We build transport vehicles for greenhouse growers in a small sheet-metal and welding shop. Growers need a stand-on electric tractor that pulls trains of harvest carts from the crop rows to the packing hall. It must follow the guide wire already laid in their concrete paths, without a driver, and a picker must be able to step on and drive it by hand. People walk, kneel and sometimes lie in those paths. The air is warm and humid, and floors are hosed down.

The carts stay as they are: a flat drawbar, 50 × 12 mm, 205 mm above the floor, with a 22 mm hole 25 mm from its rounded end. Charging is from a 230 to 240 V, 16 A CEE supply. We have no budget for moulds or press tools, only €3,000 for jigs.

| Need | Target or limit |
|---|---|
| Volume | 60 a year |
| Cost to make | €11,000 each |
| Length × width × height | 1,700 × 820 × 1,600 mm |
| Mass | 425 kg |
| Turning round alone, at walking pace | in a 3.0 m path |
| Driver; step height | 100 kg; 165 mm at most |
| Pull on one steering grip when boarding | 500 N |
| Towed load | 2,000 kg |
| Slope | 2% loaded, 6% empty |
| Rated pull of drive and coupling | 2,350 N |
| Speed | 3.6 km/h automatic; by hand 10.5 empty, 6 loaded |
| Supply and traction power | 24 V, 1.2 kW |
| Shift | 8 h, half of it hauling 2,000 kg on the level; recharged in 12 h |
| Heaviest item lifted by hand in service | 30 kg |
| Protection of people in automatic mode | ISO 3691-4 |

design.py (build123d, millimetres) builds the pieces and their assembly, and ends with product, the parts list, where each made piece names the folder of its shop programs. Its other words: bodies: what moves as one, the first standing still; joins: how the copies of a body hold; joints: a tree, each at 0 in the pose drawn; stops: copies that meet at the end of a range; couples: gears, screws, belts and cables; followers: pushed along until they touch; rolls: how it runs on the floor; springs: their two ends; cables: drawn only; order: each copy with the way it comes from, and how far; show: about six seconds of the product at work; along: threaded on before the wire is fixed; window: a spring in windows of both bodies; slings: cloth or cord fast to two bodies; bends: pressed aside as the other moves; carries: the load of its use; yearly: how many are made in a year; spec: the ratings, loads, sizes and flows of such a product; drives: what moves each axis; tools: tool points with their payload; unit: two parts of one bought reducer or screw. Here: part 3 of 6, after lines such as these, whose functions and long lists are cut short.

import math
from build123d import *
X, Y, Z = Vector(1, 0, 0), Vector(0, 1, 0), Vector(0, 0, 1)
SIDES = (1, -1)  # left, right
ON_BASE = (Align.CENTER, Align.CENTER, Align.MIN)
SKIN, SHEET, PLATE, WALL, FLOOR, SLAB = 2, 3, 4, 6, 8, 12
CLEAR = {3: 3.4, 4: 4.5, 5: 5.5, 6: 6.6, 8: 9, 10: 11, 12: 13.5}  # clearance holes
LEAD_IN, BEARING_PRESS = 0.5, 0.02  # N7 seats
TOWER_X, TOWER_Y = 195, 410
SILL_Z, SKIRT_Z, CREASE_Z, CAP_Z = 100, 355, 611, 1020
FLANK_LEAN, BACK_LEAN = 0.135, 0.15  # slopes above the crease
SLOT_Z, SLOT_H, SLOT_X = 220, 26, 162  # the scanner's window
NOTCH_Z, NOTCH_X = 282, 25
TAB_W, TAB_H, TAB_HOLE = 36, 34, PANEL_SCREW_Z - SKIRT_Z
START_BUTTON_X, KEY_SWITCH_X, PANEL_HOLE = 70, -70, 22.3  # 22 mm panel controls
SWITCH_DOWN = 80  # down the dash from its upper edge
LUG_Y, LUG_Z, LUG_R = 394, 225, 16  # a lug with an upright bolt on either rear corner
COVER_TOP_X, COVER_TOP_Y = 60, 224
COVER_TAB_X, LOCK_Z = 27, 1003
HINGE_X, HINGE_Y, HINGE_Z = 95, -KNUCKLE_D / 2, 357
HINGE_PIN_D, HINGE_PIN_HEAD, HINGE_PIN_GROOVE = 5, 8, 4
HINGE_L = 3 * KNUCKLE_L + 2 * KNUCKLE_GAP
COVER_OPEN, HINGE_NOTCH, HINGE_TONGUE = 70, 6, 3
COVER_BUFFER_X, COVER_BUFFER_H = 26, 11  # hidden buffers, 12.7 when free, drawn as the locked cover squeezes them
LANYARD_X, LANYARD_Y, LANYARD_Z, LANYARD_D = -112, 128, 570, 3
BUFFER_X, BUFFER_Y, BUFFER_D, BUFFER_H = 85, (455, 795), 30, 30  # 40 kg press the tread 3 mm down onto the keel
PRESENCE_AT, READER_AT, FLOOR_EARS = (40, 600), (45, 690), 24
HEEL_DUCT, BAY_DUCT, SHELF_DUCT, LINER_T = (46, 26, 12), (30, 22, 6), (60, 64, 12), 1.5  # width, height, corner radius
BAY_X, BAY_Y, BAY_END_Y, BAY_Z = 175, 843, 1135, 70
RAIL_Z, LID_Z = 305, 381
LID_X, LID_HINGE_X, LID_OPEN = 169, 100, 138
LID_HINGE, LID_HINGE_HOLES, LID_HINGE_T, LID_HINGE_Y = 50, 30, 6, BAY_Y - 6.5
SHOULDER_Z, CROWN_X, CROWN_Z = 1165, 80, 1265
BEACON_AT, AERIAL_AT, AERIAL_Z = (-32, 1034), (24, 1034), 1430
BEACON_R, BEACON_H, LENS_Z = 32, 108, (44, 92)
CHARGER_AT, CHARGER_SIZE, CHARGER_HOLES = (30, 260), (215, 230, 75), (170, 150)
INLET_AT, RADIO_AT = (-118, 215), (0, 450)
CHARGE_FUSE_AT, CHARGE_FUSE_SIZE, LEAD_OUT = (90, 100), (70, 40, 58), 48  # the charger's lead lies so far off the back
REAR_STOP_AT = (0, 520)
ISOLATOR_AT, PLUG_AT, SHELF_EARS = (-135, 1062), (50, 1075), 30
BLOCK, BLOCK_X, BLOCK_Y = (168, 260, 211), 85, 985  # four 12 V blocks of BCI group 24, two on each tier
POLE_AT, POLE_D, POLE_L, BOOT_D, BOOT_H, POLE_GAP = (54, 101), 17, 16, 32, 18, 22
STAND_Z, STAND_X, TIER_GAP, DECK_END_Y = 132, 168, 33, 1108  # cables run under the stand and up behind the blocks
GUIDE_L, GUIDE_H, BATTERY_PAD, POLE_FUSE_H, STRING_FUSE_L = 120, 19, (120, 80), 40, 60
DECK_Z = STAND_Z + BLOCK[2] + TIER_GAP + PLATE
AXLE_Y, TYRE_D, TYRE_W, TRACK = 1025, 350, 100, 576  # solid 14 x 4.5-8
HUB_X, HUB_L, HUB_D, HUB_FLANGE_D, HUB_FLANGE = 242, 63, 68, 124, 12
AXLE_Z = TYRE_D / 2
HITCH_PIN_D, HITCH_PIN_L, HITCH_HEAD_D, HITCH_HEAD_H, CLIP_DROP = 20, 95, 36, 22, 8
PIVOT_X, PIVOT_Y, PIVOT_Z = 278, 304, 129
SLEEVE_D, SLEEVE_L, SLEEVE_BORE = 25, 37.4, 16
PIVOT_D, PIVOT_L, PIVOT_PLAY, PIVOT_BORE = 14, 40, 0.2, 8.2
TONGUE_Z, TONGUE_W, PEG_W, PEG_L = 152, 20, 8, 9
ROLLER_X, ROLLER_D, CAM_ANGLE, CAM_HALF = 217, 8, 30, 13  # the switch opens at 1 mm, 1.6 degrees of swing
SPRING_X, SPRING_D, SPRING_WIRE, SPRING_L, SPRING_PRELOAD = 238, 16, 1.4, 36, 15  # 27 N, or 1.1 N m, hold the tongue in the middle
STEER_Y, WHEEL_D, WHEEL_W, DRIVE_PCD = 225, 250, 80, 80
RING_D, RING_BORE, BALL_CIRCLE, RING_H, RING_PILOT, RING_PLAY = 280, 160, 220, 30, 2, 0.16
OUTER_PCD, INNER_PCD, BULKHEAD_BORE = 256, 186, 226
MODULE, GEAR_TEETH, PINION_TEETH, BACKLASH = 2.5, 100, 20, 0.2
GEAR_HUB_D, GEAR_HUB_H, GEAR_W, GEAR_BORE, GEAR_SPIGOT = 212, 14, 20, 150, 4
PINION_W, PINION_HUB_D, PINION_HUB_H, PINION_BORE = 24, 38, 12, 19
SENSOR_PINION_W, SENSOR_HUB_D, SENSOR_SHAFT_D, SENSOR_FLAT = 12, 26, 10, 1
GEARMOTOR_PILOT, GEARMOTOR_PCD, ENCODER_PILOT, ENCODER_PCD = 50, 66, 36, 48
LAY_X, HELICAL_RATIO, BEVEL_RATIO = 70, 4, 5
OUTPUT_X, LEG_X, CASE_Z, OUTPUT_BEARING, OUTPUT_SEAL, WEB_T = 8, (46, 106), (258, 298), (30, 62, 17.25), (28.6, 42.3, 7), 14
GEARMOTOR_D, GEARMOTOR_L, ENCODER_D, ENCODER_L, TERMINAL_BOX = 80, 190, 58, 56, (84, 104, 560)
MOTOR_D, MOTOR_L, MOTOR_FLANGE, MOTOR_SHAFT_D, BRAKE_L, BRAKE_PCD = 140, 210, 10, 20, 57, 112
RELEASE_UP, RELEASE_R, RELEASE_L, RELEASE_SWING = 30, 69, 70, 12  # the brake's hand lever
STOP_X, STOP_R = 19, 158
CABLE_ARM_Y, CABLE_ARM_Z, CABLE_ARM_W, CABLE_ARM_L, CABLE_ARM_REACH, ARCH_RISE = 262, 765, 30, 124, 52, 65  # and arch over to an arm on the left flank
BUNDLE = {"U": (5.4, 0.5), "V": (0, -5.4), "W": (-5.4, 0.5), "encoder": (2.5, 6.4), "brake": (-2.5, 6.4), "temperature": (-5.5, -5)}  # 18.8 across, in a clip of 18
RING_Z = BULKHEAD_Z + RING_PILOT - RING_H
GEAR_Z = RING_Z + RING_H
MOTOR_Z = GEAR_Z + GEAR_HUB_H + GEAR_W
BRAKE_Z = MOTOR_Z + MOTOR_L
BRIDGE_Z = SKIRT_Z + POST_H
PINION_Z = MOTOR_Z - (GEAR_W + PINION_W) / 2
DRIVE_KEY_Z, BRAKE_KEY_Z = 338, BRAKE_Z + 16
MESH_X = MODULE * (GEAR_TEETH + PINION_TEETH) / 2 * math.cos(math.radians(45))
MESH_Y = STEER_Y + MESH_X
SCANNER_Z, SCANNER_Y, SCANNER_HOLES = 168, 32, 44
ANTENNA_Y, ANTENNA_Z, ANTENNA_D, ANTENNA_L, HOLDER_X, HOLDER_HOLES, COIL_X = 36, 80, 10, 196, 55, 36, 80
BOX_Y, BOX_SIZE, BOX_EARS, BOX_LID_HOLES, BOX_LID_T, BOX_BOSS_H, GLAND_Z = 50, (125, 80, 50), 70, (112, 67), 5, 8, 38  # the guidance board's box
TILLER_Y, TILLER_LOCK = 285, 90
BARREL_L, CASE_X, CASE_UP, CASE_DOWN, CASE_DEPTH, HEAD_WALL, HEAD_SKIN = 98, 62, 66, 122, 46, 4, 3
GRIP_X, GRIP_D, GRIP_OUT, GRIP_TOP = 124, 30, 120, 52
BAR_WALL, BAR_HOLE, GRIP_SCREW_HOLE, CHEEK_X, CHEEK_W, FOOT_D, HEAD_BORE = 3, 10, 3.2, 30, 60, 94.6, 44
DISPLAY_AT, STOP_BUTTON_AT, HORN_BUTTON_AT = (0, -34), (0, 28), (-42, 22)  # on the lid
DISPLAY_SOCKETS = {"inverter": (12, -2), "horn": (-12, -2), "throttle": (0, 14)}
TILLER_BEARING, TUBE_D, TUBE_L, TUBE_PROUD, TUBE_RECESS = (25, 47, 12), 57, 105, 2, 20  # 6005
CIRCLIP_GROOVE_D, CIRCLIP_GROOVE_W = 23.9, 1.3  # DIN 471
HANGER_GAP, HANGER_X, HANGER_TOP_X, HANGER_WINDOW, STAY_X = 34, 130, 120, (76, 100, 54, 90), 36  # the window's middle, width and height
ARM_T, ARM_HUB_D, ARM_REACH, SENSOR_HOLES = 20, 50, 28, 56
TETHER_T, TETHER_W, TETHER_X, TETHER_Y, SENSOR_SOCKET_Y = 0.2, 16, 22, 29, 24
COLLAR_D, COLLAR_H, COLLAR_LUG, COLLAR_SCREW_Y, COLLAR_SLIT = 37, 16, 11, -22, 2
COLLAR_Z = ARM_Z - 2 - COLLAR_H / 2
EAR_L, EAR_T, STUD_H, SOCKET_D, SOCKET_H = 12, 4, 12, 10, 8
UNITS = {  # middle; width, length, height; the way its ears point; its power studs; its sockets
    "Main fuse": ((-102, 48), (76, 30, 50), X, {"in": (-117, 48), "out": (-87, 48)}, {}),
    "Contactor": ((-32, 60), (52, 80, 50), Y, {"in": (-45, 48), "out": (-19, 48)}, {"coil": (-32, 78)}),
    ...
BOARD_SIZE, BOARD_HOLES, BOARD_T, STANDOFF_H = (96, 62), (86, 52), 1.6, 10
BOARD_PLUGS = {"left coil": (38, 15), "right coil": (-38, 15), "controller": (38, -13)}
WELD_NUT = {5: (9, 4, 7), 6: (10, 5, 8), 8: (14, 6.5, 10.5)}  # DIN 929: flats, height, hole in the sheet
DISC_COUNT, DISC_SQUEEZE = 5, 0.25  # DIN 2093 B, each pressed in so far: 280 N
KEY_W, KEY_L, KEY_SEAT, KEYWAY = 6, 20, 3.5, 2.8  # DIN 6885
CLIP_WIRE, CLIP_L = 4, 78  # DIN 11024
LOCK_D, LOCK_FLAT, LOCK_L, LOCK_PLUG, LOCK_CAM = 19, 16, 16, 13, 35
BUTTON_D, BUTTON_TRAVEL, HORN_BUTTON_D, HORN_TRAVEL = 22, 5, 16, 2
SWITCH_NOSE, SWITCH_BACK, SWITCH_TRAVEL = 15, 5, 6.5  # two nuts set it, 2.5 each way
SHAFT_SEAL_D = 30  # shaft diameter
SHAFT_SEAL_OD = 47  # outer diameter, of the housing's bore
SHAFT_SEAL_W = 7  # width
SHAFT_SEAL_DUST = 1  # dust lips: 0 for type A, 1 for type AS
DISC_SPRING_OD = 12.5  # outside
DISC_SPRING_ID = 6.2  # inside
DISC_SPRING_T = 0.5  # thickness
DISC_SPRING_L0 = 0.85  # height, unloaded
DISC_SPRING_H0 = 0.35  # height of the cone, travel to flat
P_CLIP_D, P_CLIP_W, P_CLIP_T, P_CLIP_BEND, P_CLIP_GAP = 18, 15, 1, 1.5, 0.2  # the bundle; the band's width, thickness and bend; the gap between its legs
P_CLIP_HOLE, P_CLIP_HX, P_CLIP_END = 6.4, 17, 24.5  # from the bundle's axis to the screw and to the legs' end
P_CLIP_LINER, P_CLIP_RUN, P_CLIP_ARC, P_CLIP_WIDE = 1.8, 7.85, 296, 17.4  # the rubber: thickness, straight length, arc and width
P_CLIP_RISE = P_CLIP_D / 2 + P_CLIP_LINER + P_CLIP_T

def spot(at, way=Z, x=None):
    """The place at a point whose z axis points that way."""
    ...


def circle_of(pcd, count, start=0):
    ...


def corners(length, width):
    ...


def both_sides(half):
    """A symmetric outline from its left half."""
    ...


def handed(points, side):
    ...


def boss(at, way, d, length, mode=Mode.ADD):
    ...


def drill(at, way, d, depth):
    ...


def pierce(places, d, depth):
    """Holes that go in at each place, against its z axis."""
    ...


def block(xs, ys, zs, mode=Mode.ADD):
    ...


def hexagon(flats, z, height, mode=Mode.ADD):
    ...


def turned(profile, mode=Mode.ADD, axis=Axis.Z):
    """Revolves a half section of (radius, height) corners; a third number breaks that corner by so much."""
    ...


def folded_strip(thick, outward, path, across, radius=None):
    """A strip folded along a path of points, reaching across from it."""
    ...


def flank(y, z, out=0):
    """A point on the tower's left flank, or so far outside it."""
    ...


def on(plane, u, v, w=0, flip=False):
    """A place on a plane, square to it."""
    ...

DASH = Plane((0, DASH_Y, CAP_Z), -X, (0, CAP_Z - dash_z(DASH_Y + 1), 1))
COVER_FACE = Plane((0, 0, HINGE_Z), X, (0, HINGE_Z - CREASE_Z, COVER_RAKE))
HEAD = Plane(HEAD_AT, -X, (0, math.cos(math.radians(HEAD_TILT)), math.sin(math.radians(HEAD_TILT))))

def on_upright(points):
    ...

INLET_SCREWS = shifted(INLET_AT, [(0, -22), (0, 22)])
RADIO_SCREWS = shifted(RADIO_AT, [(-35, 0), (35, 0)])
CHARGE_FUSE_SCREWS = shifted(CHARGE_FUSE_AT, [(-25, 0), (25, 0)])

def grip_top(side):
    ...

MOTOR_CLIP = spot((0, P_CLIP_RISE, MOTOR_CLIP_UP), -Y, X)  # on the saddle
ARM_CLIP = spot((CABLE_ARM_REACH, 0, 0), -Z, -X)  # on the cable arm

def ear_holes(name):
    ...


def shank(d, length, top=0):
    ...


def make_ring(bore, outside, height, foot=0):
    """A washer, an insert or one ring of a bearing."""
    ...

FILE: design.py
def make_shaft_seal_seal():
    r, h, w = SHAFT_SEAL_D / 2, (SHAFT_SEAL_OD - SHAFT_SEAL_D) / 2, SHAFT_SEAL_W  # h is the room between shaft and housing
    ring = [(0.93, 0), (1, 0.1), (1, 0.9), (0.93, 1), (0.76, 1), (0.72, 0.95), (0.72, 0.28)]
    # the lip touches the shaft at 0.72 of the width: steep (45 deg) on the oil side, shallow (25 deg) on the air side
    lip = [(0.3, 0.28), (0.25, 0.42), (0.3, 0.56), (0.3, 0.76), (0.36, 0.8), (0.36, 0.88), (0.3, 0.95), (0.23, 0.95), (0, 0.72), (0.205, 0.28), (0.22, 0)]
    with BuildPart() as seal:
        with BuildSketch(Plane.XZ):
            with BuildLine():
                Polyline(*[(r + a * h, b * w) for a, b in ring], *[(r + a * w, b * w) for a, b in lip], close=True)
            make_face()
            with Locations((r + 0.34 * w, 0.66 * w)):
                Circle(0.07 * w)  # the garter spring, in its groove, a little to the air side of the edge
            if SHAFT_SEAL_DUST:
                with BuildLine():
                    Polyline(*[(r + a * w, b * w) for a, b in [(0.25, 0.02), (0.25, 0.2), (0, 0.1), (0, 0.04)]], close=True)
                make_face()
        revolve(axis=Axis.Z)
    return seal.part


def make_bearing(bore, outside, width):
    shoulder = bore + 0.32 * (outside - bore)
    return make_ring(bore, shoulder, width), make_ring(shoulder + 0.6, outside, width)


def make_panel_nut(d, flats, height):
    with BuildPart() as nut:
        hexagon(flats, 0, height)
        drill((0, 0, 0), Z, d, height)
    return nut.part


def make_weld_nut(d):
    flats, height, hole = WELD_NUT[d]
    with BuildPart() as nut:
        hexagon(flats, 0, height)
        boss((0, 0, 0), -Z, hole - 0.1, 0.8)
        drill((0, 0, height), -Z, d, height + 1)
    return nut.part


def make_earth_stud():
    with BuildPart() as stud:
        turned([(0, 0), (3.75, 0), (3.75, 1), (3, 1), (3, 12, 0.6), (0, 12)])
    return stud.part


def make_earth_lug():
    with BuildPart() as lug:
        boss((0, 0, 1), Z, 12, 1)
        block((-2.5, 2.5), (0, 10), (1, 2))
        block((-2.5, 2.5), (8, 18), (1, 6))
        drill((0, 0, 1), Z, 6.4, 1)
    return lug.part


def make_liner(width, height, radius, depth):
    """Rubber round the edge of a cable way; its lip lies on z = 0."""
    def outline(inset):
        with BuildSketch() as way:
            Circle(radius - inset) if width == 2 * radius else RectangleRounded(width - 2 * inset, height - 2 * inset, radius - inset)
        return way.sketch

    with BuildPart() as liner:
        extrude(outline(-1) - outline(LINER_T), LINER_T)
        extrude(outline(0) - outline(LINER_T), -depth)
    return liner.part


def make_grommet(d, depth):
    return make_liner(d, d, d / 2, depth)


def make_cable_tie(d):
    """Drawn up round a loom along z, on its base at +y."""
    with BuildPart() as tie:
        block((-12.5, 12.5), (d / 2 + 0.5, d / 2 + 5), (-12.5, 12.5))
        turned([(d / 2, -2.4), (d / 2 + 1.3, -2.4), (d / 2 + 1.3, 2.4), (d / 2, 2.4)])
        block((-4, 4), (-d / 2 - 5.6, -d / 2), (-4, 4))
    return tie.part


def make_p_clip_band():
    r, bend = P_CLIP_RISE - P_CLIP_T / 2, P_CLIP_BEND + P_CLIP_T / 2  # to the middle of the band
    lower, upper = P_CLIP_T / 2, 1.5 * P_CLIP_T + P_CLIP_GAP
    fall = math.degrees(math.asin((P_CLIP_RISE - upper - bend) / (r + bend)))
    knee = (r + bend) * math.cos(math.radians(fall))
    with BuildPart() as band:
        with BuildLine(Plane.XZ) as path:
            Line((P_CLIP_END, lower), (0, lower))
            CenterArc((0, P_CLIP_RISE), r, -90, -270 - fall)
            CenterArc((knee, upper + bend), bend, 180 - fall, 90 + fall)
            Line((knee, upper), (P_CLIP_END, upper))
        with BuildSketch(Plane((P_CLIP_END, 0, lower), Y, -X)):
            Rectangle(P_CLIP_W, P_CLIP_T)
        sweep(path=path.line)
        drill((P_CLIP_HX, 0, 0), Z, P_CLIP_HOLE, 3 * P_CLIP_T)
        fillet(band.edges().filter_by(Axis.Z).group_by(Axis.X)[-1], 0.4 * P_CLIP_W)
    return band.part


def make_p_clip_liner():
    with BuildPart() as liner:
        with BuildSketch(Plane.YZ) as channel:  # it grips the band's edges
            with Locations((0, (P_CLIP_T + P_CLIP_LINER - 0.8) / 2)):
                Rectangle(P_CLIP_WIDE, P_CLIP_T + P_CLIP_LINER + 0.8)
            with Locations((0, P_CLIP_T / 2)):
                Rectangle(P_CLIP_W + 0.1, P_CLIP_T + 0.1, mode=Mode.SUBTRACT)
            with Locations((0, -0.5)):
                Rectangle(P_CLIP_W - 4, 1.2, mode=Mode.SUBTRACT)
        extrude(amount=P_CLIP_RUN)
        revolve(channel.sketch, Axis((0, 0, P_CLIP_RISE), Y), P_CLIP_ARC)
        split(bisect_by=Plane.XY)  # the screw presses its lips flat
    return liner.part


def make_hinge_pin():
    r, neck, end = HINGE_PIN_D / 2, HINGE_PIN_GROOVE / 2, HINGE_L + 0.3
    with BuildPart() as pin:
        turned([(0, -2), (HINGE_PIN_HEAD / 2, -2), (HINGE_PIN_HEAD / 2, 0), (r, 0), (r, end), (neck, end), (neck, end + 0.75), (r, end + 0.75), (r, end + 2.7, LEAD_IN), (0, end + 2.7)])
    return pin.part

def make_e_clip():  # DIN 6799 4
    with BuildPart() as clip:
        with BuildSketch():
            Circle(4.5)
            Circle(HINGE_PIN_GROOVE / 2, mode=Mode.SUBTRACT)
            Rectangle(5, 3.3, align=(Align.MIN, Align.CENTER), mode=Mode.SUBTRACT)
        extrude(amount=0.7)
    return clip.part


def make_circlip():  # DIN 471 25 x 1.2
    inner = CIRCLIP_GROOVE_D / 2
    with BuildPart() as ring:
        with BuildSketch():
            with Locations((0, 0.6)):
                Circle(inner + 2.4)
            Rectangle(12.2, inner + 4.4, align=(Align.CENTER, Align.MAX))
            Circle(inner + 4.4, mode=Mode.INTERSECT)
            Circle(inner, mode=Mode.SUBTRACT)
            Rectangle(4.2, 2 * inner, align=(Align.CENTER, Align.MAX), mode=Mode.SUBTRACT)
            with Locations(*both_sides([(4.1, -13.8)])):
                Circle(1, mode=Mode.SUBTRACT)
        extrude(amount=1.2)
    return ring.part


def make_r_clip():
    grip, loop, bend, y = (HITCH_PIN_D + CLIP_WIRE) / 2 + 0.05, 2.4 * CLIP_WIRE, 2 * CLIP_WIRE, 3.2 * CLIP_WIRE
    x = math.sqrt((grip + bend) ** 2 - y ** 2)
    back = -x - math.sqrt((bend + loop) ** 2 - (y - loop) ** 2)
    f, g, tip = loop / (loop + bend), grip / (grip + bend), CLIP_L + back - loop - CLIP_WIRE / 2
    with BuildPart() as clip:
        with BuildLine() as wire:
            arc = Line((tip, 0), (back, 0))
            for end in ((back + f * (-x - back), loop + f * (y - loop)), (-g * x, g * y), (g * x, g * y), (x + 0.77 * bend, y - 0.64 * bend)):
                arc = TangentArc(arc @ 1, end, tangent=arc % 1)
        with BuildSketch(Plane((tip, 0, 0), z_dir=-X)):
            Circle(CLIP_WIRE / 2)
        sweep(path=wire.line)
    return clip.part


def make_key(width=KEY_W, height=KEY_W):
    with BuildPart() as key:
        with BuildSketch():
            SlotOverall(KEY_L, width)
        extrude(amount=height)
    return key.part


def key_place(shaft_d, z):
    return spot((shaft_d / 2 - KEY_SEAT, 0, z), X, Z)


def keyseat(shaft_d, z):
    add(key_place(shaft_d, z) * make_key(), mode=Mode.SUBTRACT)


def keyway(bore, zs):
    block((0, bore / 2 + KEYWAY), (-KEY_W / 2, KEY_W / 2), zs, Mode.SUBTRACT)


def make_disc_spring_disc():
    with BuildPart() as disc:
        with BuildSketch(Plane.XZ):  # the cone's section; T is measured upright, so that L0 = H0 + T
            Polygon((DISC_SPRING_OD / 2, 0), (DISC_SPRING_OD / 2, DISC_SPRING_T), (DISC_SPRING_ID / 2, DISC_SPRING_L0), (DISC_SPRING_ID / 2, DISC_SPRING_H0), align=None)
            fillet(vertices(), 0.12 * DISC_SPRING_T)
        revolve(axis=Axis.Z)
    return disc.part


def make_gland():  # M12, drawn up on a 5 mm cable
    with BuildPart() as gland:
        hexagon(15, 0, 3.5)
        turned([(0, -8), (6, -8), (6, 5.5), (8.35, 5.5), (8.35, 22, 2.4), (0, 22)])
        turned([(0, -8), (3.25, -8), (3.25, 14), (2.5, 16), (2.5, 22), (0, 22)], Mode.SUBTRACT)
    return gland.part


def make_flanged_bush():
    with BuildPart() as bush:
        turned([(PIVOT_D / 2, -11), (SLEEVE_BORE / 2 + 0.03, -11, LEAD_IN), (SLEEVE_BORE / 2 + 0.03, 0), (11, 0), (11, 1), (PIVOT_D / 2, 1, 0.3)])
    return bush.part


def make_standoff():
    with BuildPart() as standoff:
        hexagon(5.5, 0, STANDOFF_H)
        shank(3, 6)
        drill((0, 0, STANDOFF_H), -Z, 3, 6)
    return standoff.part


def make_buffer_plate():
    with BuildPart() as plate:
        turned([(4, 0), (BUFFER_D / 2 - 0.3, 0), (BUFFER_D / 2 - 0.3, 2), (6.2, 2), (6.2, 9), (0, 9), (0, 8), (4, 8)])
    return plate.part


def make_buffer_rubber():
    half = [(0, 9), (6.2, 9), (6.2, 2), (BUFFER_D / 2, 2)]
    with BuildPart() as rubber:
        turned(half + [(r, BUFFER_H - z) for r, z in reversed(half)])
    return rubber.part


# ---------------------------------------------------------------- drive unit, bought
# Its parts share one origin: the floor on the steering axis. Only the steering gearmotor and the angle encoder, with their shafts, are drawn from their own mounting faces.

DRIVE_AXLE = Axis((0, 0, WHEEL_D / 2), X)
OUTPUT_SEATS = (OUTPUT_X + 23, LEG_X[1] - 5)
RING_SCREWS, GEAR_SCREWS, MOTOR_SCREWS = circle_of(OUTER_PCD, 8, 22.5), circle_of(INNER_PCD, 4), circle_of(INNER_PCD, 4, 45)
BRAKE_SCREWS, PULSER_SCREWS = circle_of(BRAKE_PCD, 3, 30), circle_of(72, 2)
DRIVE_BOLTS = [(y, WHEEL_D / 2 + z) for y, z in circle_of(DRIVE_PCD, 5, 90)]


def make_outer_ring():
    race = BALL_CIRCLE / 2 + 0.05
    with BuildPart() as ring:
        turned([(race, RING_Z), (RING_D / 2, RING_Z, 1), (RING_D / 2, GEAR_Z, LEAD_IN), (race, GEAR_Z), (race, GEAR_Z - 9), (race + 6, GEAR_Z - RING_H / 2), (race, RING_Z + 9)])
        pierce([spot((x, y, RING_Z), -Z) for x, y in RING_SCREWS], CLEAR[8], RING_H)
        pierce([spot((x, y, RING_Z), -Z) for x, y in RING_SCREWS], 15, 9)
    return ring.part


def make_inner_ring():
    race = BALL_CIRCLE / 2 - 0.05
    with BuildPart() as ring:
        turned([(RING_BORE / 2, RING_Z, LEAD_IN), (race, RING_Z), (race, RING_Z + 9), (race + 6, GEAR_Z - RING_H / 2), (race, GEAR_Z - 9), (race, GEAR_Z), (RING_BORE / 2, GEAR_Z, LEAD_IN)])
        pierce([spot((x, y, GEAR_Z)) for x, y in GEAR_SCREWS + MOTOR_SCREWS], CLEAR[8], RING_H)
    return ring.part


def make_gearbox_case():
    low, high = CASE_Z
    bore, seat, width = OUTPUT_BEARING

    def helical_room(input_r, lay_r, z):
        with BuildSketch(Plane.XY.offset(z)) as plan:
            Circle(input_r)
            with Locations((LAY_X, 0)):
                Circle(lay_r)
            make_hull()
        return plan.sketch

    with BuildPart() as case:
        with BuildSketch(Plane.YZ.offset(LEG_X[0])):
            with Locations((0, WHEEL_D / 2)):
                Circle(84)
            Polygon(*both_sides([(82, WHEEL_D / 2 + 18), (50, low + 10)]), align=None)
        extrude(amount=LEG_X[1] - LEG_X[0])
        fillet(case.edges().filter_by(Plane.YZ).filter_by_position(Axis.Z, 0, low), 5)
        extrude(helical_room(40, 65, low), high - low)
        turned([(0, high), (INNER_PCD / 2 + 12, high, 2), (INNER_PCD / 2 + 12, RING_Z), (RING_BORE / 2 - 0.03, RING_Z), (RING_BORE / 2 - 0.03, RING_Z + 4, LEAD_IN), (30, RING_Z + 4), (28, RING_Z + 20), (0, RING_Z + 20)])
        turned([(0, OUTPUT_X + 14), (37, OUTPUT_X + 14, 2), (42, LEG_X[0]), (42, LEG_X[1] + 18, 5), (0, LEG_X[1] + 18)], axis=DRIVE_AXLE)
        block((-STOP_R - 4, -INNER_PCD / 2), (-10, 10), (high, RING_Z - 3))  # meets the steering stops
        boss((LEG_X[1], 0, 62), X, 20, 6)  # drain plug
        boss((-50, 0, RING_Z), Z, 14, 18)  # breather
        extrude(helical_room(18, 58, low + 7), high - low - 11, mode=Mode.SUBTRACT)
        turned([(0, OUTPUT_X), (21, OUTPUT_X), (21, OUTPUT_SEATS[0]), (seat / 2, OUTPUT_SEATS[0]), (seat / 2, LEG_X[0] + 7), (78, LEG_X[0] + 7), (78, LEG_X[1] - 7),
                (seat / 2, LEG_X[1] - 7), (seat / 2, OUTPUT_SEATS[1] + width), (0, OUTPUT_SEATS[1] + width)], Mode.SUBTRACT, DRIVE_AXLE)
        drill((LAY_X, 0, WHEEL_D / 2), Z, 32, 88)
        drill((LAY_X, 0, WHEEL_D / 2), Z, 20.1, high + 8 - WHEEL_D / 2)
        drill((0, 0, high - 6), Z, 36.1, 50)
        drill((0, 0, RING_Z), Z, 50.1, 12.2)  # the input bearing's seat
        pierce([spot((x, y, RING_Z)) for x, y in GEAR_SCREWS + MOTOR_SCREWS], 8, RING_Z - high)
    return case.part


def make_input_pinion():
    r, top = LAY_X / (HELICAL_RATIO + 1) - 0.1, DRIVE_KEY_Z + 17
    with BuildPart() as shaft:
        turned([(0, CASE_Z[0] + 10), (r, CASE_Z[0] + 10), (r, CASE_Z[1] - 3), (18, CASE_Z[1] - 3), (18, RING_Z + 0.1), (25, RING_Z + 0.1), (25, RING_Z + 12.1), (18, RING_Z + 12.1), (18, top),
                (MOTOR_SHAFT_D / 2, top, LEAD_IN), (MOTOR_SHAFT_D / 2, top - 35), (0, top - 35)])
        keyway(MOTOR_SHAFT_D, (top - 35, top))
    return shaft.part


def make_lay_shaft():
    r, low, axle = LAY_X * HELICAL_RATIO / (HELICAL_RATIO + 1) - 0.1, CASE_Z[0] + 10, WHEEL_D / 2
    with BuildPart() as shaft:
        turned([(0, axle + 55), (55 / BEVEL_RATIO, axle + 55), (75 / BEVEL_RATIO, axle + 75), (10, axle + 77), (10, low), (r, low), (r, low + 22), (10, low + 22), (10, CASE_Z[1] + 7.9), (0, CASE_Z[1] + 7.9)],
               axis=Axis((LAY_X, 0, 0), Z))
    return shaft.part


def make_output_shaft():
    r, face, back = OUTPUT_BEARING[0] / 2 - 0.02, OUTPUT_X + 12, LEG_X[1] - 9
    cone = lambda radius: (radius, LAY_X + radius / BEVEL_RATIO + 0.2)
    with BuildPart() as shaft:
        turned([(0, OUTPUT_X - 8), (24.97, OUTPUT_X - 8, LEAD_IN), (24.97, OUTPUT_X), (52, OUTPUT_X, 1), (52, face, 1), (r, face), (r, back - 9), (53, back - 9), cone(55), cone(75), (75, back),
                (r, back), (r, OUTPUT_SEATS[1] + 17), (0, OUTPUT_SEATS[1] + 17)], axis=DRIVE_AXLE)
        pierce([spot((face, y, z), X) for y, z in DRIVE_BOLTS], 10, face - OUTPUT_X)
    return shaft.part


def make_drive_centre():
    r, half = WHEEL_D / 2 - 20, WHEEL_W / 2
    with BuildPart() as centre:
        turned([(25, OUTPUT_X - WEB_T), (r - 22, OUTPUT_X - WEB_T), (r - 10, -18), (r - 7, -half), (r, -half), (r, half), (r - 7, half), (r - 10, 20), (r - 22, OUTPUT_X), (25, OUTPUT_X, LEAD_IN)], axis=DRIVE_AXLE)
        pierce([spot((OUTPUT_X, y, z), X) for y, z in DRIVE_BOLTS], CLEAR[10], WEB_T)
    return centre.part


def make_drive_tyre():
    """Its three grooves take up the water of a hosed floor."""
    r, half = WHEEL_D / 2, WHEEL_W / 2
    grooves = [(r - depth, x + edge) for x in (-20, 0, 20) for depth, edge in ((0, -2.5), (6, -2.5), (6, 2.5), (0, 2.5))]
    with BuildPart() as tyre:
        turned([(r - 20, -half), (r, 2 - half, 4), *grooves, (r, half - 2, 4), (r - 20, half)], axis=DRIVE_AXLE)
    return tyre.part


MOTOR_TERMINALS = [(x, 16 - TERMINAL_BOX[1], TERMINAL_BOX[2] + 10) for x in (-26, 0, 26)]
WINDING_LEAD = (-34, -70, TERMINAL_BOX[2] + SOCKET_H)  # from the winding's temperature sensor


def make_motor_stator():
    r, shaft, (width, reach, top) = MOTOR_D / 2, MOTOR_SHAFT_D / 2 + 0.05, TERMINAL_BOX
    with BuildPart() as stator:
        turned([(shaft, MOTOR_Z - 4), (GEAR_BORE / 2 - 0.03, MOTOR_Z - 4, LEAD_IN), (GEAR_BORE / 2 - 0.03, MOTOR_Z), (r, MOTOR_Z), (r, MOTOR_Z + 34), (r - 6, MOTOR_Z + 34), (r - 6, BRAKE_Z - 26),
                (r, BRAKE_Z - 26), (r, BRAKE_Z, 2), (shaft, BRAKE_Z), (shaft, BRAKE_Z - 25), (40.4, BRAKE_Z - 25), (40.4, MOTOR_Z + 30), (shaft, MOTOR_Z + 30)])
        with Locations((0, 0, MOTOR_Z + 30)), PolarLocations(r - 4, 24):  # cooling fins
            Box(7.5, 4, MOTOR_L - 50, align=ON_BASE)
        with BuildSketch(Plane.XY.offset(MOTOR_Z)):
            RectangleRounded(160, 160, 14)
            Circle(r - 10, mode=Mode.SUBTRACT)
            with Locations(*MOTOR_SCREWS):
                Circle(CLEAR[8] / 2, mode=Mode.SUBTRACT)
        extrude(amount=MOTOR_FLANGE)
        block((-width / 2, width / 2), (-reach, -48), (top - 70, top))
        for at in MOTOR_TERMINALS:
            boss(at, -Z, 16, 10)
        boss(WINDING_LEAD, -Z, SOCKET_D, SOCKET_H)
        pierce([spot((x, y, BRAKE_Z)) for x, y in BRAKE_SCREWS], 6, 16)
    return stator.part


def make_motor_rotor():
    r, top = MOTOR_SHAFT_D / 2 - 0.01, BRAKE_Z + BRAKE_L
    with BuildPart() as rotor:
        turned([(0, DRIVE_KEY_Z - 16), (r, DRIVE_KEY_Z - 16, LEAD_IN), (r, MOTOR_Z + 30.1), (40, MOTOR_Z + 30.1), (40, BRAKE_Z - 25.1), (r, BRAKE_Z - 25.1), (r, top + 2, LEAD_IN), (6, top + 2), (6, top + 14, LEAD_IN), (0, top + 14)])
        for z in (DRIVE_KEY_Z, BRAKE_KEY_Z):
            keyseat(MOTOR_SHAFT_D, z)
    return rotor.part


BRAKE_LEAD, PULSER_LEAD = (-12, 46, BRAKE_Z + BRAKE_L + SOCKET_H), (*BUNDLE["encoder"], BRAKE_Z + BRAKE_L + 24 + SOCKET_H)


def make_brake_body():
    top = BRAKE_Z + BRAKE_L
    with BuildPart() as brake:
        turned([(20, BRAKE_Z), (65, BRAKE_Z), (65, BRAKE_Z + 6), (62, BRAKE_Z + 6), (62, BRAKE_Z + 16), (65, BRAKE_Z + 16), (65, top, 2), (14, top), (14, BRAKE_KEY_Z + 13), (20, BRAKE_KEY_Z + 13),
                (20, BRAKE_Z + 15.2), (48, BRAKE_Z + 15.2), (48, BRAKE_Z + 6.8), (20, BRAKE_Z + 6.8)])
        pierce([spot((x, y, top)) for x, y in BRAKE_SCREWS], CLEAR[6], BRAKE_L)
        pierce([spot((x, y, top)) for x, y in PULSER_SCREWS], 4, 10)
        pierce([spot((0, s * RELEASE_R, BRAKE_Z + RELEASE_UP), Y * s) for s in SIDES], 8.1, 8.1)  # the hand lever's pins
        boss(BRAKE_LEAD, -Z, SOCKET_D, SOCKET_H)
    return brake.part


def make_brake_lever():
    """A yoke round the brake, with a handle: held outward it frees the disc, and the tractor can be pushed. It has no catch: let go, the brake's springs throw it back."""
    z = BRAKE_Z + RELEASE_UP
    with BuildPart() as lever:
        turned([(RELEASE_R, z - 7), (RELEASE_R + SHEET, z - 7), (RELEASE_R + SHEET, z + 7), (RELEASE_R, z + 7)])
        split(bisect_by=Plane.YZ.offset(8), keep=Keep.BOTTOM)
        for s in SIDES:
            boss((0, s * (RELEASE_R + 1), z), Y * -s, 8, 9)
        turned([(0, z - 7), (4, z - 7), (4, z + RELEASE_L - 24), (7, z + RELEASE_L - 24, 1), (7, z + RELEASE_L, 3), (0, z + RELEASE_L)], axis=Axis((-RELEASE_R - 5, 0, 0), Z))
    return lever.part


def make_brake_disc():
    zs = BRAKE_KEY_Z - 12, BRAKE_KEY_Z + 12
    with BuildPart() as disc:
        turned([(MOTOR_SHAFT_D / 2, zs[0], LEAD_IN), (18, zs[0]), (18, BRAKE_Z + 7), (47, BRAKE_Z + 7), (47, BRAKE_Z + 15), (18, BRAKE_Z + 15), (18, zs[1]), (MOTOR_SHAFT_D / 2, zs[1])])
        keyway(MOTOR_SHAFT_D, zs)
    return disc.part


def make_motor_encoder():
    foot = BRAKE_Z + BRAKE_L
    with BuildPart() as encoder:
        with BuildSketch(Plane.XY.offset(foot)):
            SlotOverall(84, 20)
            with Locations(*PULSER_SCREWS):
                Circle(CLEAR[4] / 2, mode=Mode.SUBTRACT)
        extrude(amount=EAR_T)
        turned([(0, foot), (27, foot), (27, foot + 24, 2), (0, foot + 24)])
        drill((0, 0, foot), Z, 30.4, 16)
        boss(PULSER_LEAD, -Z, SOCKET_D, SOCKET_H)
    return encoder.part


def make_gearmotor():
    r = GEARMOTOR_D / 2
    with BuildPart() as motor:
        turned([(0, 20), (PINION_BORE / 2 + 0.05, 20), (PINION_BORE / 2 + 0.05, -4), (GEARMOTOR_PILOT / 2 - 0.02, -4, LEAD_IN), (GEARMOTOR_PILOT / 2 - 0.02, 0), (r, 0, 1), (r, 72, 1), (r - 2, 72),
                (r - 2, GEARMOTOR_L - 20), (r, GEARMOTOR_L - 20), (r, GEARMOTOR_L, 3), (0, GEARMOTOR_L)])
        pierce([spot((x, y, 0), -Z) for x, y in circle_of(GEARMOTOR_PCD, 4)], 6, 14)
        boss((0, -20, GEARMOTOR_L), Z, 14, SOCKET_H)
        boss((-18, -26, GEARMOTOR_L), Z, SOCKET_D, SOCKET_H)  # its own encoder
    return motor.part


def make_gearmotor_shaft():
    r, end = PINION_BORE / 2 - 0.01, PINION_Z - BRIDGE_Z - FLOOR
    with BuildPart() as shaft:
        turned([(0, end), (r, end, LEAD_IN), (r, 19.9), (0, 19.9)])
        keyseat(PINION_BORE, end + PINION_W / 2 + 2)
    return shaft.part


def make_angle_encoder():
    r = ENCODER_D / 2
    with BuildPart() as encoder:
        turned([(0, 15), (SENSOR_SHAFT_D / 2 + 0.05, 15), (SENSOR_SHAFT_D / 2 + 0.05, -FLOOR), (ENCODER_PILOT / 2 - 0.02, -FLOOR, LEAD_IN), (ENCODER_PILOT / 2 - 0.02, 0), (r, 0), (r, ENCODER_L, 2), (0, ENCODER_L)])
        pierce([spot((x, y, 0), -Z) for x, y in circle_of(ENCODER_PCD, 3, 45)], 4, 10)
        boss((0, 0, ENCODER_L), Z, SOCKET_D, SOCKET_H)
    return encoder.part


def make_encoder_shaft():
    r, end = SENSOR_SHAFT_D / 2 - 0.01, MOTOR_Z - SENSOR_PINION_W - BRIDGE_Z - FLOOR
    with BuildPart() as shaft:
        turned([(0, end), (r, end, LEAD_IN), (r, 14.9), (0, 14.9)])
        block((-r, r), (SENSOR_SHAFT_D / 2 - SENSOR_FLAT, r), (end, end + SENSOR_PINION_W + PINION_HUB_H), Mode.SUBTRACT)  # the set screw's flat
    return shaft.part


# ---------------------------------------------------------------- controls and sensors, bought

def make_tiller_sensor():
    """It rides on its hub; only the tether keeps it from turning."""
    with BuildPart() as sensor:
        turned([(16.05, -10), (23, -10, 1), (23, 10, 1), (16.05, 10)])
        block((-8, 8), (17, TETHER_Y), (-10, 10))
        boss((0, SENSOR_SOCKET_Y, -10), -Z, SOCKET_D, SOCKET_H)
    return sensor.part


def make_sensor_tether():
    """A leaf spring that comes riveted to the sensor: stiff about the shaft, it gives 0.5 mm toward the hanger under 9 N."""
    half = [(STAY_X - 1, HANGER_GAP), (TETHER_X, HANGER_GAP), (TETHER_X, TETHER_Y + TETHER_T)]
    with BuildPart() as tether:
        add(folded_strip(TETHER_T, Y, [(x, y, -TETHER_W / 2) for x, y in both_sides(half)], Z * TETHER_W, radius=4 * TETHER_T))
        pierce([spot((s * SENSOR_HOLES / 2, HANGER_GAP, 0), Y) for s in SIDES], CLEAR[4], TETHER_T)
    return tether.part


def make_tiller_sensor_hub():
    r = TILLER_BEARING[0] / 2
    with BuildPart() as hub:
        turned([(r, -20), (18.5, -20), (18.5, -10.1), (16, -10.1), (16, 10), (r, 10, LEAD_IN)])
        drill((0, 0, -15), -Y, 4, 20)
    return hub.part


def grip_stem():
    r = GRIP_D / 2 - BAR_WALL - 0.25
    turned([(0, 0), (GRIP_D / 2, 0), (GRIP_D / 2, 3), (0, 3)])
    turned([(0, -20), (r, -20, 1), (r, 0), (0, 0)])
    drill((0, -r, -12), Y, 2.3, r)


def make_throttle_base():
    with BuildPart() as base:
        grip_stem()
        turned([(0, 3), (10, 3), (10, 34), (13, 34), (13, 38), (0, 38)])
    return base.part


def make_throttle_wheel():
    with BuildPart() as wheel:
        turned([(10.05, 3.1), (21, 3.1, 2), (24, 46, 3), (0, 46), (0, 38.1), (13.5, 38.1), (13.5, 33.9), (10.05, 33.9)])
        with Locations((0, 0, 28)), PolarLocations(25, 12):  # thumb flutes
            Cylinder(3, 40, mode=Mode.SUBTRACT)
    return wheel.part


def make_grip_cap():
    with BuildPart() as cap:
        grip_stem()
        turned([(0, 3), (GRIP_D / 2, 3), (GRIP_D / 2, 7, 2), (0, 7)])
    return cap.part


def make_display():
    with BuildPart() as display:
        turned([(0, 3), (24, 3), (25, 5), (29, 5, 1.5), (29, 0), (26, 0), (26, -30, 1), (0, -30)])
        for x, y in DISPLAY_SOCKETS.values():
            boss((x, y, -30), -Z, SOCKET_D, SOCKET_H)
    return display.part


def make_horn_button_body():
    r = HORN_BUTTON_D / 2
    with BuildPart() as body:
        turned([(0, -30), (r, -30), (r, 0), (r + 1, 0), (r + 1, 2, 0.5), (6.1, 2), (6.1, -4), (0, -4)])
        boss((0, 0, -30), -Z, SOCKET_D, SOCKET_H)
    return body.part


def make_horn_button_cap():
    with BuildPart() as cap:
        turned([(0, HORN_TRAVEL - 3.8), (6, HORN_TRAVEL - 3.8), (6, 4, 1), (0, 4)])
    return cap.part


GLANDS = {name: spot((math.copysign(BOX_SIZE[0] / 2, x), y, GLAND_Z), X * x) for name, (x, y) in BOARD_PLUGS.items()}
BOX_LID_SCREWS = [spot((x, y, BOX_SIZE[2])) for x, y in corners(*BOX_LID_HOLES)]
BOARD_BOSSES = [spot((x, y, BOX_BOSS_H)) for x, y in corners(*BOARD_HOLES)]


def make_guidance_box():
    length, width, height = BOX_SIZE
    with BuildPart() as box:
        with BuildSketch():
            RectangleRounded(length, width, 6)
        extrude(amount=height)
        with BuildSketch(Plane.XY.offset(SHEET)):
            Rectangle(length - 2 * PLATE, width - 2 * PLATE)
            with GridLocations(*BOX_LID_HOLES, 2, 2):
                Circle(6, mode=Mode.SUBTRACT)
        extrude(amount=height, mode=Mode.SUBTRACT)
        for s in SIDES:
            block((s * length / 2, s * (BOX_EARS + 7)), (-12, 12), (0, EAR_T))
        for place in BOARD_BOSSES:
            boss(place.position, -Z, 8, BOX_BOSS_H)
        pierce([spot((s * BOX_EARS, 0, EAR_T)) for s in SIDES], CLEAR[5], EAR_T)
        pierce(BOARD_BOSSES, 3, BOX_BOSS_H - 1.2)
        pierce(BOX_LID_SCREWS, 4, 12)
        pierce(GLANDS.values(), 12, PLATE)
    return box.part


def make_guidance_lid():  # its gasket lies in a groove
    with BuildPart() as lid:
        with BuildSketch():
            RectangleRounded(*BOX_SIZE[:2], 6)
            with GridLocations(*BOX_LID_HOLES, 2, 2):
                Circle(CLEAR[4] / 2, mode=Mode.SUBTRACT)
        extrude(amount=BOX_LID_T)
    return lid.part


def make_control_unit(name):
    """A unit on the controller plate, in the plate's coordinates."""
    middle, (width, length, height), way, studs, sockets = UNITS[name]
    with BuildPart() as unit:
        with Locations(middle):
            Box(width, length, EAR_T, align=ON_BASE)
            Box(width - 2 * EAR_L * way.X, length - 2 * EAR_L * way.Y, height, align=ON_BASE)
        chamfer(unit.edges().group_by(Axis.Z)[-1], 1.5)
        pierce([spot((*hole, EAR_T)) for hole in ear_holes(name)], CLEAR[5], EAR_T)
        for at in studs.values():
            boss((*at, height), Z, 14, 3)
            boss((*at, height), Z, 8, STUD_H)
        for at in sockets.values():
            boss((*at, height), Z, SOCKET_D, SOCKET_H)
            boss((at[0], at[1] + SOCKET_D / 2, height), Z, 2, SOCKET_H)  # the plug's key
    return unit.part


def make_scanner():
    deck, top = SLOT_Z - SCANNER_Z - 2, SLOT_Z + SLOT_H + 4 - SCANNER_Z
    with BuildPart() as scanner:
        Box(60, 50, deck, align=ON_BASE)
        fillet(scanner.edges().filter_by(Axis.Z), 8)
        turned([(0, 40), (12, 40), (16, top), (0, top)], axis=Axis((0, -4, 0), Z))
        with BuildSketch(Plane.XZ.offset(-4)):  # two struts behind the window carry the cap
            for s in SIDES:
                Polygon(*handed([(14, deck), (17, deck), (20, top), (17, top)], s)[::s], align=None)
        extrude(amount=-3)
        pierce([spot((s * SCANNER_HOLES / 2, 0, 0), -Z) for s in SIDES], 4, 8)
        boss((-30, 10, 25), -X, SOCKET_D, SOCKET_H)
    return scanner.part


def make_scanner_cap():
    foot, top = SLOT_Z + SLOT_H + 4 - SCANNER_Z, NOTCH_Z - 6 - SCANNER_Z
    with BuildPart() as cap:
        turned([(0, foot), (23.5, foot), (19, top, 5), (0, top)], axis=Axis((0, -4, 0), Z))
    return cap.part


def make_coil():
    with BuildPart() as coil:
        turned([(ANTENNA_D / 2 + 0.05, -15), (13, -15, 1), (13, 15, 1), (ANTENNA_D / 2 + 0.05, 15)])
        boss((10, 0, 0), X, SOCKET_D, SOCKET_H + 3)
    return coil.part


def make_floor_sensor(width, height, socket_x):
    with BuildPart() as sensor:
        Box(width, 2 * FLOOR_EARS + EAR_L, EAR_T, align=ON_BASE)
        Box(width, 2 * FLOOR_EARS - EAR_L, height, align=ON_BASE)
        chamfer(sensor.edges().group_by(Axis.Z)[-1], 2)
        pierce([spot((0, k * FLOOR_EARS, EAR_T)) for k in SIDES], CLEAR[5], EAR_T)
        boss((socket_x, FLOOR_EARS - EAR_L / 2, 15), Y, SOCKET_D, SOCKET_H)
    return sensor.part


def make_switch_body():
    with BuildPart() as switch:
        block((-15, 15), (-9, 9), (-34 - SWITCH_BACK, -SWITCH_BACK))
        boss((0, 0, -SWITCH_BACK), Z, 12, SWITCH_BACK + SWITCH_NOSE)
        drill((0, 0, SWITCH_NOSE), -Z, 6.1, 25)
        boss((0, 9, -20), Y, SOCKET_D, SOCKET_H)
    return switch.part


def make_switch_plunger():
    roller = ROLLER_X - TOWER_X + PLATE
    with BuildPart() as plunger:
        boss((0, 0, -3), Z, 6, roller + 3)
        boss((0, -3.5, roller), Y, ROLLER_D, 7)
    return plunger.part


def make_button_body():
    with BuildPart() as body:
        turned([(0, -13), (BUTTON_D / 2, -13), (BUTTON_D / 2, 0), (14.75, 0), (14.75, 11, 1), (9.15, 11), (9.15, 5), (0, 5)])
    return body.part


def make_stop_head():
    with BuildPart() as head:
        turned([(0, 10.2), (9, 10.2), (9, 20), (20, 20, 1), (20, 39), (0, 39)])
        fillet(head.edges().group_by(Axis.Z)[-1], 9)
    return head.part


def make_start_cap():
    with BuildPart() as cap:
        turned([(0, 5.2 + BUTTON_TRAVEL), (9, 5.2 + BUTTON_TRAVEL), (9, 17, 1), (0, 17)])
    return cap.part


def make_key_barrel():
    with BuildPart() as barrel:
        turned([(0, 5.2), (9, 5.2), (9, 12, 0.6), (0, 12)])
        block((-1, 1), (-4, 4), (12, 24))
        with BuildSketch(Plane.YZ):
            with Locations((0, 32)):
                RectangleRounded(24, 20, 7)
        extrude(amount=1, both=True)
    return barrel.part


def make_contact_block():
    with BuildPart() as contacts:
        block((-14.75, 14.75), (-14.75, 14.75), (-19, -13))
        block((-9.85, 9.85), (-19, 19), (-47, -19))
        pierce([spot((x, y, -47), -Z) for x, y in corners(10, 28)], 6.5, 1)  # terminal screws
    return contacts.part


def make_lock_barrel():
    with BuildPart() as barrel:
        boss((0, 0, 0), -Z, LOCK_D, LOCK_L)
        Box(LOCK_D, LOCK_FLAT, 2 * LOCK_L, mode=Mode.INTERSECT)
        turned([(0, 0), (11.5, 0), (11.5, 2.5, 1), (0, 2.5)])
        Cylinder(LOCK_PLUG / 2 + 0.05, 3 * LOCK_L, mode=Mode.SUBTRACT)
    return barrel.part


def make_lock_plug():
    root = -LOCK_L - 0.2
    with BuildPart() as plug:
        boss((0, 0, root), Z, LOCK_PLUG, 2.5 - root)
        block((-1.15, 1.15), (-3.9, 3.9), (2.5 - LOCK_L, 2.5), Mode.SUBTRACT)  # keyway
        with BuildSketch(Plane.XY.offset(root)) as cam:
            Circle(8)
            Rectangle(LOCK_CAM, 16, align=(Align.MIN, Align.CENTER))
            fillet(cam.vertices().group_by(Axis.X)[-1], 3)
        extrude(amount=-2)
        hexagon(8, root - 5.5, 3.5)
    return plug.part


def make_cover_buffer():
    with BuildPart() as buffer:
        turned([(0, 0), (8, 0), (6.5, COVER_BUFFER_H, 1), (0, COVER_BUFFER_H)])
    return buffer.part


def make_hinge_leaf(up):
    """One leaf of a lid hinge about x; the lower one has the outer knuckles and the pin."""
    half, face = LID_HINGE / 2, BAY_Y - LID_HINGE_Y
    with BuildPart() as leaf:
        with BuildSketch(Plane.XZ.offset(-face)) as outline:
            Polygon(*both_sides([(half, 0), (half, up * half)]), align=None)
            fillet(outline.vertices().sort_by_distance((0, up * LID_HINGE))[:2], 5)
        extrude(amount=LID_HINGE_T, dir=-Y)
        boss((-half, 0, 0), X, 2 * LID_HINGE_T, LID_HINGE)
        for xs in ([(-half, -11.9), (11.9, half)] if up > 0 else [(-12, 12)]):
            block(xs, (-face, face), (-face, face), Mode.SUBTRACT)
        boss((-half, 0, 0), X, 6 + 0.1 * (up > 0), LID_HINGE, Mode.SUBTRACT if up > 0 else Mode.ADD)
        with Locations(*[spot((k * LID_HINGE_HOLES / 2, face - LID_HINGE_T, up * LID_HINGE_HOLES / 2), -Y) for k in SIDES]):
            CounterSinkHole(CLEAR[5] / 2, 5.6, LID_HINGE_T, 90)
    return leaf.part


LANYARD_TABS = [spot((LANYARD_X, LANYARD_Y, SKIRT_Z), -X, -Y), spot(COVER_FACE.from_local_coords((LANYARD_X, LANYARD_Z - HINGE_Z, -SKIN)), -X, COVER_FACE.y_dir)]
LANYARD_EYES = [tab * Location((0, TAB_HOLE, 0)) for tab in LANYARD_TABS]


def make_lanyard():
    """A cord with an eye at each end. It bellies out while the cover is shut and is taut when it is open."""
    a, b = (eye.position - X * LANYARD_D / 2 for eye in LANYARD_EYES)
    opened = Vector(0, HINGE_Y, HINGE_Z) + (b - Vector(0, HINGE_Y, HINGE_Z)).rotate(Axis.X, COVER_OPEN)
    half_angle = next(t / 100 for t in range(1, 314) if math.sin(t / 100) / (t / 100) < (b - a).length / (opened - a).length)
    belly = (a + b) / 2 + (b - a).cross(X) / 2 * math.tan(half_angle / 2)
    with BuildPart() as lanyard:
        with BuildLine() as cord:
            ThreePointArc(a, belly, b)
        with BuildSketch(Plane(a, z_dir=cord.line % 0)):
            Circle(LANYARD_D / 2 - 0.2)
        sweep(path=cord.line)
        for eye in LANYARD_EYES:
            boss(eye.position, -X, 14, LANYARD_D)
            drill(eye.position, -X, CLEAR[6], LANYARD_D)
    return lanyard.part


# ---------------------------------------------------------------- supply, bought

def make_battery():
    """One sealed block of 26 kg. Its strap handle lies flat along the top; the plus pole is the one at +y."""
    width, length, height = BLOCK
    with BuildPart() as battery:
        with BuildSketch():
            RectangleRounded(width - 4, length - 4, 6)
        extrude(amount=height - 24)
        fillet(battery.edges().group_by(Axis.Z)[0], 3)
        with BuildSketch(Plane.XY.offset(height)):
            RectangleRounded(width, length, 8)
        extrude(amount=-24)
        block((-12, 12), (10 - length / 2, length / 2 - 10), (height, height + 2))
        for k in SIDES:
            boss((POLE_AT[0], k * POLE_AT[1], height), Z, POLE_D, POLE_L)
    return battery.part


def make_pole_clamp():  # its screw lies under the boot
    with BuildPart() as clamp:
        turned([(POLE_D / 2, 0), (BOOT_D / 2, 0), (BOOT_D / 2, BOOT_H, 1), (0, BOOT_H), (0, POLE_L), (POLE_D / 2, POLE_L)])
    return clamp.part


def make_battery_pad():  # 50 thick when free, drawn as the deck squeezes it
    with BuildPart() as pad:
        Box(*BATTERY_PAD, TIER_GAP, align=ON_BASE)
    return pad.part


def make_pole_fuse():
    """A pole clamp with the fuse on top of it; the lead leaves upward."""
    with BuildPart() as fuse:
        add(make_pole_clamp())
        block((-11, 11), (-11, 11), (BOOT_H, POLE_FUSE_H))
    return fuse.part


def make_string_fuse():
    """A pole clamp with a covered strip fuse beside it, no higher than the boot; the lead leaves its end."""
    with BuildPart() as fuse:
        add(make_pole_clamp())
        block((-STRING_FUSE_L, -POLE_D / 2 - 1), (-11, 11), (4, BOOT_H))
    return fuse.part


def make_charge_fuse():
    width, height, depth = CHARGE_FUSE_SIZE
    with BuildPart() as holder:
        Box(width, height, depth, align=ON_BASE)
        chamfer(holder.edges().group_by(Axis.Z)[-1], 2)
        pierce([spot((u - CHARGE_FUSE_AT[0], 0, 0), -Z) for u, _ in CHARGE_FUSE_SCREWS], 5, 10)
        boss((0, height / 2, LEAD_OUT), Y, 14, SOCKET_H)
        boss((-width / 2, 0, LEAD_OUT), -X, 14, SOCKET_H)
    return holder.part

def make_battery_plug():
    """Both halves, mated along x."""
    with BuildPart() as plug:
        Box(96, 46, 26, align=ON_BASE)
        fillet(plug.edges().filter_by(Axis.X), 4)
        block((-1, 1), (-23, 23), (24, 26), Mode.SUBTRACT)
        block((-8, 8), (-SHELF_EARS - 6, SHELF_EARS + 6), (0, EAR_T))
        pierce([spot((0, k * SHELF_EARS, EAR_T)) for k in SIDES], CLEAR[5], EAR_T)
        boss((-30, 0, 26), Z, 14, SOCKET_H)  # the charger's lead
    return plug.part


def make_isolator():
    with BuildPart() as isolator:
        block((-12, 12), (-SHELF_EARS - 7, SHELF_EARS + 7), (0, EAR_T))
        block((-24, 24), (-23, 23), (0, 48))
        turned([(0, 48), (20, 48), (16, 66, 2), (8.05, 66), (8.05, 54), (11, 54), (11, 50), (0, 50)])
        pierce([spot((0, k * SHELF_EARS, EAR_T)) for k in SIDES], CLEAR[5], EAR_T)
        for y, z in ((13, 13), (-11, 34)):
            boss((24, y, z), X, 10, STUD_H)
    return isolator.part


def make_isolator_key():
    with BuildPart() as key:
        turned([(0, 50.1), (10.5, 50.1), (10.5, 53.9), (8, 53.9), (8, 66.1), (17, 66.1), (15, 88, 3), (0, 88)])
        with BuildSketch(Plane.XZ):
            with Locations((0, 98)):
                RectangleRounded(44, 32, 10)
        extrude(amount=5, both=True)
    return key.part


def make_charger():
    width, height, depth = CHARGER_SIZE
    with BuildPart() as charger:
        with Locations(*[(0, s * (height / 2 - 6)) for s in SIDES]):  # end caps
            Box(width + 4, 12, depth + 2, align=ON_BASE)
        fillet(charger.edges().filter_by(Axis.Y).group_by(Axis.Z)[-1], 3)
        Box(width, height - 24, depth - 10, align=ON_BASE)
        with Locations(*[(s * (44 + 10 * k), 0, 0) for s in SIDES for k in range(7)]):  # cooling ribs
            Box(4, height - 24, depth, align=ON_BASE)
        block((-36, 36), (12 - height / 2, height / 2 - 12), (0, depth))
        with BuildSketch(Plane.XY.offset(depth)):  # the bezel round display and keys
            with Locations((0, -15)):
                RectangleRounded(66, 66, 5)
                RectangleRounded(58, 58, 2, mode=Mode.SUBTRACT)
        extrude(amount=2)
        block((-23, 23), (-20, 4), (depth - 1.5, depth), Mode.SUBTRACT)  # display
        for x in (-18, 0, 18):
            boss((x, -34, depth), Z, 10, 1.5)  # keys
        block((84, 106), (-height / 2 - 16, -height / 2), (10, 40))  # connector
        boss((-100, height / 2, 16), Y, SOCKET_D, SOCKET_H)
        pierce([spot((u, v, 0), -Z) for u, v in corners(*CHARGER_HOLES)], 6, 12)
    return charger.part


INLET_MOUTH = spot((0, 0, 44), (-0.25, -0.55, 1), (1, 0, 0.25))


def make_inlet():
    with BuildPart() as inlet:
        Box(62, 66, 40, align=ON_BASE)
        fillet(inlet.edges().filter_by(Axis.Z), 8)
        mouth = Axis(INLET_MOUTH.position, INLET_MOUTH.z_axis.direction)
        turned([(0, -20), (22, -20), (27, 10), (27, 30), (29, 30, 0.5), (29, 38, 0.5), (27, 38), (27, 62), (30, 62), (30, 72, 2), (0, 72)], axis=mouth)
        with Locations(INLET_MOUTH):
            block((24, 37), (-8, 8), (42, 54))  # the lid's hinge
        pierce([spot((u - INLET_AT[0], v - INLET_AT[1], 0), -Z) for u, v in INLET_SCREWS], 5, 10)
        boss((0, -33, 14), -Y, 16, SOCKET_H)
    return inlet.part


def make_inlet_lid():
    with BuildPart() as lid:
        turned([(0, 72), (28, 72), (28, 77, 2), (0, 77)], axis=Axis(INLET_MOUTH.position, INLET_MOUTH.z_axis.direction))
        with Locations(INLET_MOUTH):  # its arm reaches back to the hinge
            block((24, 37), (-8, 8), (72, 77))
            block((31, 37), (-8, 8), (54, 72))
    return lid.part


def make_radio():
    with BuildPart() as radio:
        Box(90, 50, 28, align=ON_BASE)
        fillet(radio.edges().filter_by(Axis.Z), 5)
        pierce([spot((u - RADIO_AT[0], 0, 0), -Z) for u, _ in RADIO_SCREWS], 5, 10)
        for x in (BEACON_AT[0], AERIAL_AT[0]):
            boss((x, 25, 16), Y, SOCKET_D, SOCKET_H)
        for s in SIDES:
            boss((s * 45, 0, 16), X * s, SOCKET_D, SOCKET_H)
    return radio.part


def make_beacon_base():
    with BuildPart() as base:
        turned([(0, -16), (BUTTON_D / 2, -16), (BUTTON_D / 2, 0), (BEACON_R, 0), (BEACON_R, LENS_Z[0], 1), (0, LENS_Z[0])])
    return base.part


def make_beacon_lens():
    with BuildPart() as lens:
        turned([(BEACON_R - 4, LENS_Z[0]), (BEACON_R - 1, LENS_Z[0]), (BEACON_R - 1, LENS_Z[1]), (BEACON_R - 4, LENS_Z[1])])
        with Locations((0, 0, LENS_Z[0])), PolarLocations(BEACON_R - 0.4, 24):
            Cylinder(1.5, LENS_Z[1] - LENS_Z[0], align=ON_BASE, mode=Mode.SUBTRACT)
    return lens.part


def make_beacon_cap():
    with BuildPart() as cap:
        turned([(0, LENS_Z[1]), (BEACON_R, LENS_Z[1]), (BEACON_R, BEACON_H, 4), (0, BEACON_H)])
    return cap.part


def make_aerial():
    top = AERIAL_Z - CROWN_Z
    with BuildPart() as aerial:
        turned([(0, -14), (6, -14), (6, 0), (13, 0), (13, 20, 2), (10, 20), (9, top, 3), (0, top)])
    return aerial.part


# ---------------------------------------------------------------- places

BODY = Location()
UNIT = Location((0, STEER_Y, 0))
SADDLE, CABLE_ARM = UNIT * Location((0, 0, BRAKE_Z + BRAKE_L)), spot(flank(CABLE_ARM_Y, CABLE_ARM_Z, -SHEET), Y, (-1, 0, -FLANK_LEAN))
CLIPS = [SADDLE * MOTOR_CLIP, CABLE_ARM * ARM_CLIP]
GEARMOTOR, ANGLE_ENCODER = (Location((s * MESH_X, MESH_Y, BRIDGE_Z + FLOOR)) for s in SIDES)
MESH_TURN = Rot(0, 0, 180 / PINION_TEETH)  # a tooth of each pinion stands in a gap of the ring gear
PINION = Location((MESH_X, MESH_Y, PINION_Z)) * MESH_TURN
SENSOR_PINION = Location((-MESH_X, MESH_Y, MOTOR_Z - SENSOR_PINION_W)) * MESH_TURN
HUBS = [spot((s * HUB_X, AXLE_Y, AXLE_Z), X * s) for s in SIDES]
WHEELS = [spot((s * TRACK / 2, AXLE_Y, AXLE_Z), X * s) for s in SIDES]
PIVOTS = [Location((s * PIVOT_X, PIVOT_Y, PIVOT_Z), 90 - 90 * s) for s in SIDES]
SPRING_ENDS = [spot((SPRING_X - PIVOT_X, k * SPRING_L / 2, TONGUE_Z - PIVOT_Z), Y * -k) for k in SIDES]
LUGS = [Location((s * (TOWER_X + LUG_R), LUG_Y, LUG_Z), 90 - 90 * s) for s in SIDES]
SWITCHES = [spot((s * (TOWER_X - PLATE), PIVOT_Y, TONGUE_Z), X * s, Y * s) for s in SIDES]
COVER_HINGES = [spot((s * (HINGE_X + HINGE_L / 2), HINGE_Y, HINGE_Z), X * -s, Y) for s in SIDES]
LID_HINGES = [Location((s * LID_HINGE_X, LID_HINGE_Y, LID_Z)) for s in SIDES]
LOCK = spot((0, COVER_TOP_Y, LOCK_Z), -Y, X)
START_BUTTON, KEY_SWITCH = (on(DASH, -x, -SWITCH_DOWN) for x in (START_BUTTON_X, KEY_SWITCH_X))
HEAD_LID = on(HEAD, 0, 0, BARREL_L + CASE_DEPTH)
DISPLAY, STOP_BUTTON, HORN_BUTTON = (HEAD_LID * Location((x, y, HEAD_WALL)) for x, y in (DISPLAY_AT, STOP_BUTTON_AT, HORN_BUTTON_AT))
STOP_BUTTONS = [STOP_BUTTON, *on_upright([REAR_STOP_AT])]  # on the head, and on the back for those who walk beside the train
COLLAR = Location((0, TILLER_Y, COLLAR_Z))
COLLAR_ENDS = [COLLAR * spot((s * COLLAR_LUG, COLLAR_SCREW_Y, 0), X * s) for s in SIDES]  # under the screw's head, under the nut
DISC_H = DISC_SPRING_L0 - DISC_SQUEEZE
GUIDANCE = Location((0, BOX_Y, SKIRT_Z))
BLOCKS = [Location((s * BLOCK_X, BLOCK_Y, z), 90 - 90 * s) for z in (STAND_Z, DECK_Z) for s in SIDES]
POLES = [place * Location((POLE_AT[0], k * POLE_AT[1], BLOCK[2])) for place in BLOCKS for k in SIDES]  # plus, then minus, of each block
FUSED_POLE, MINUS_POLE = POLES[4], POLES[7]
STRING_POLES = (2, 6)  # between the two blocks of each tier
CLAMPED_POLES = [n for n, pole in enumerate(POLES) if pole is not FUSED_POLE and n not in STRING_POLES]
GRIPS = [HEAD.location * grip_top(s) for s in SIDES]  # right, left
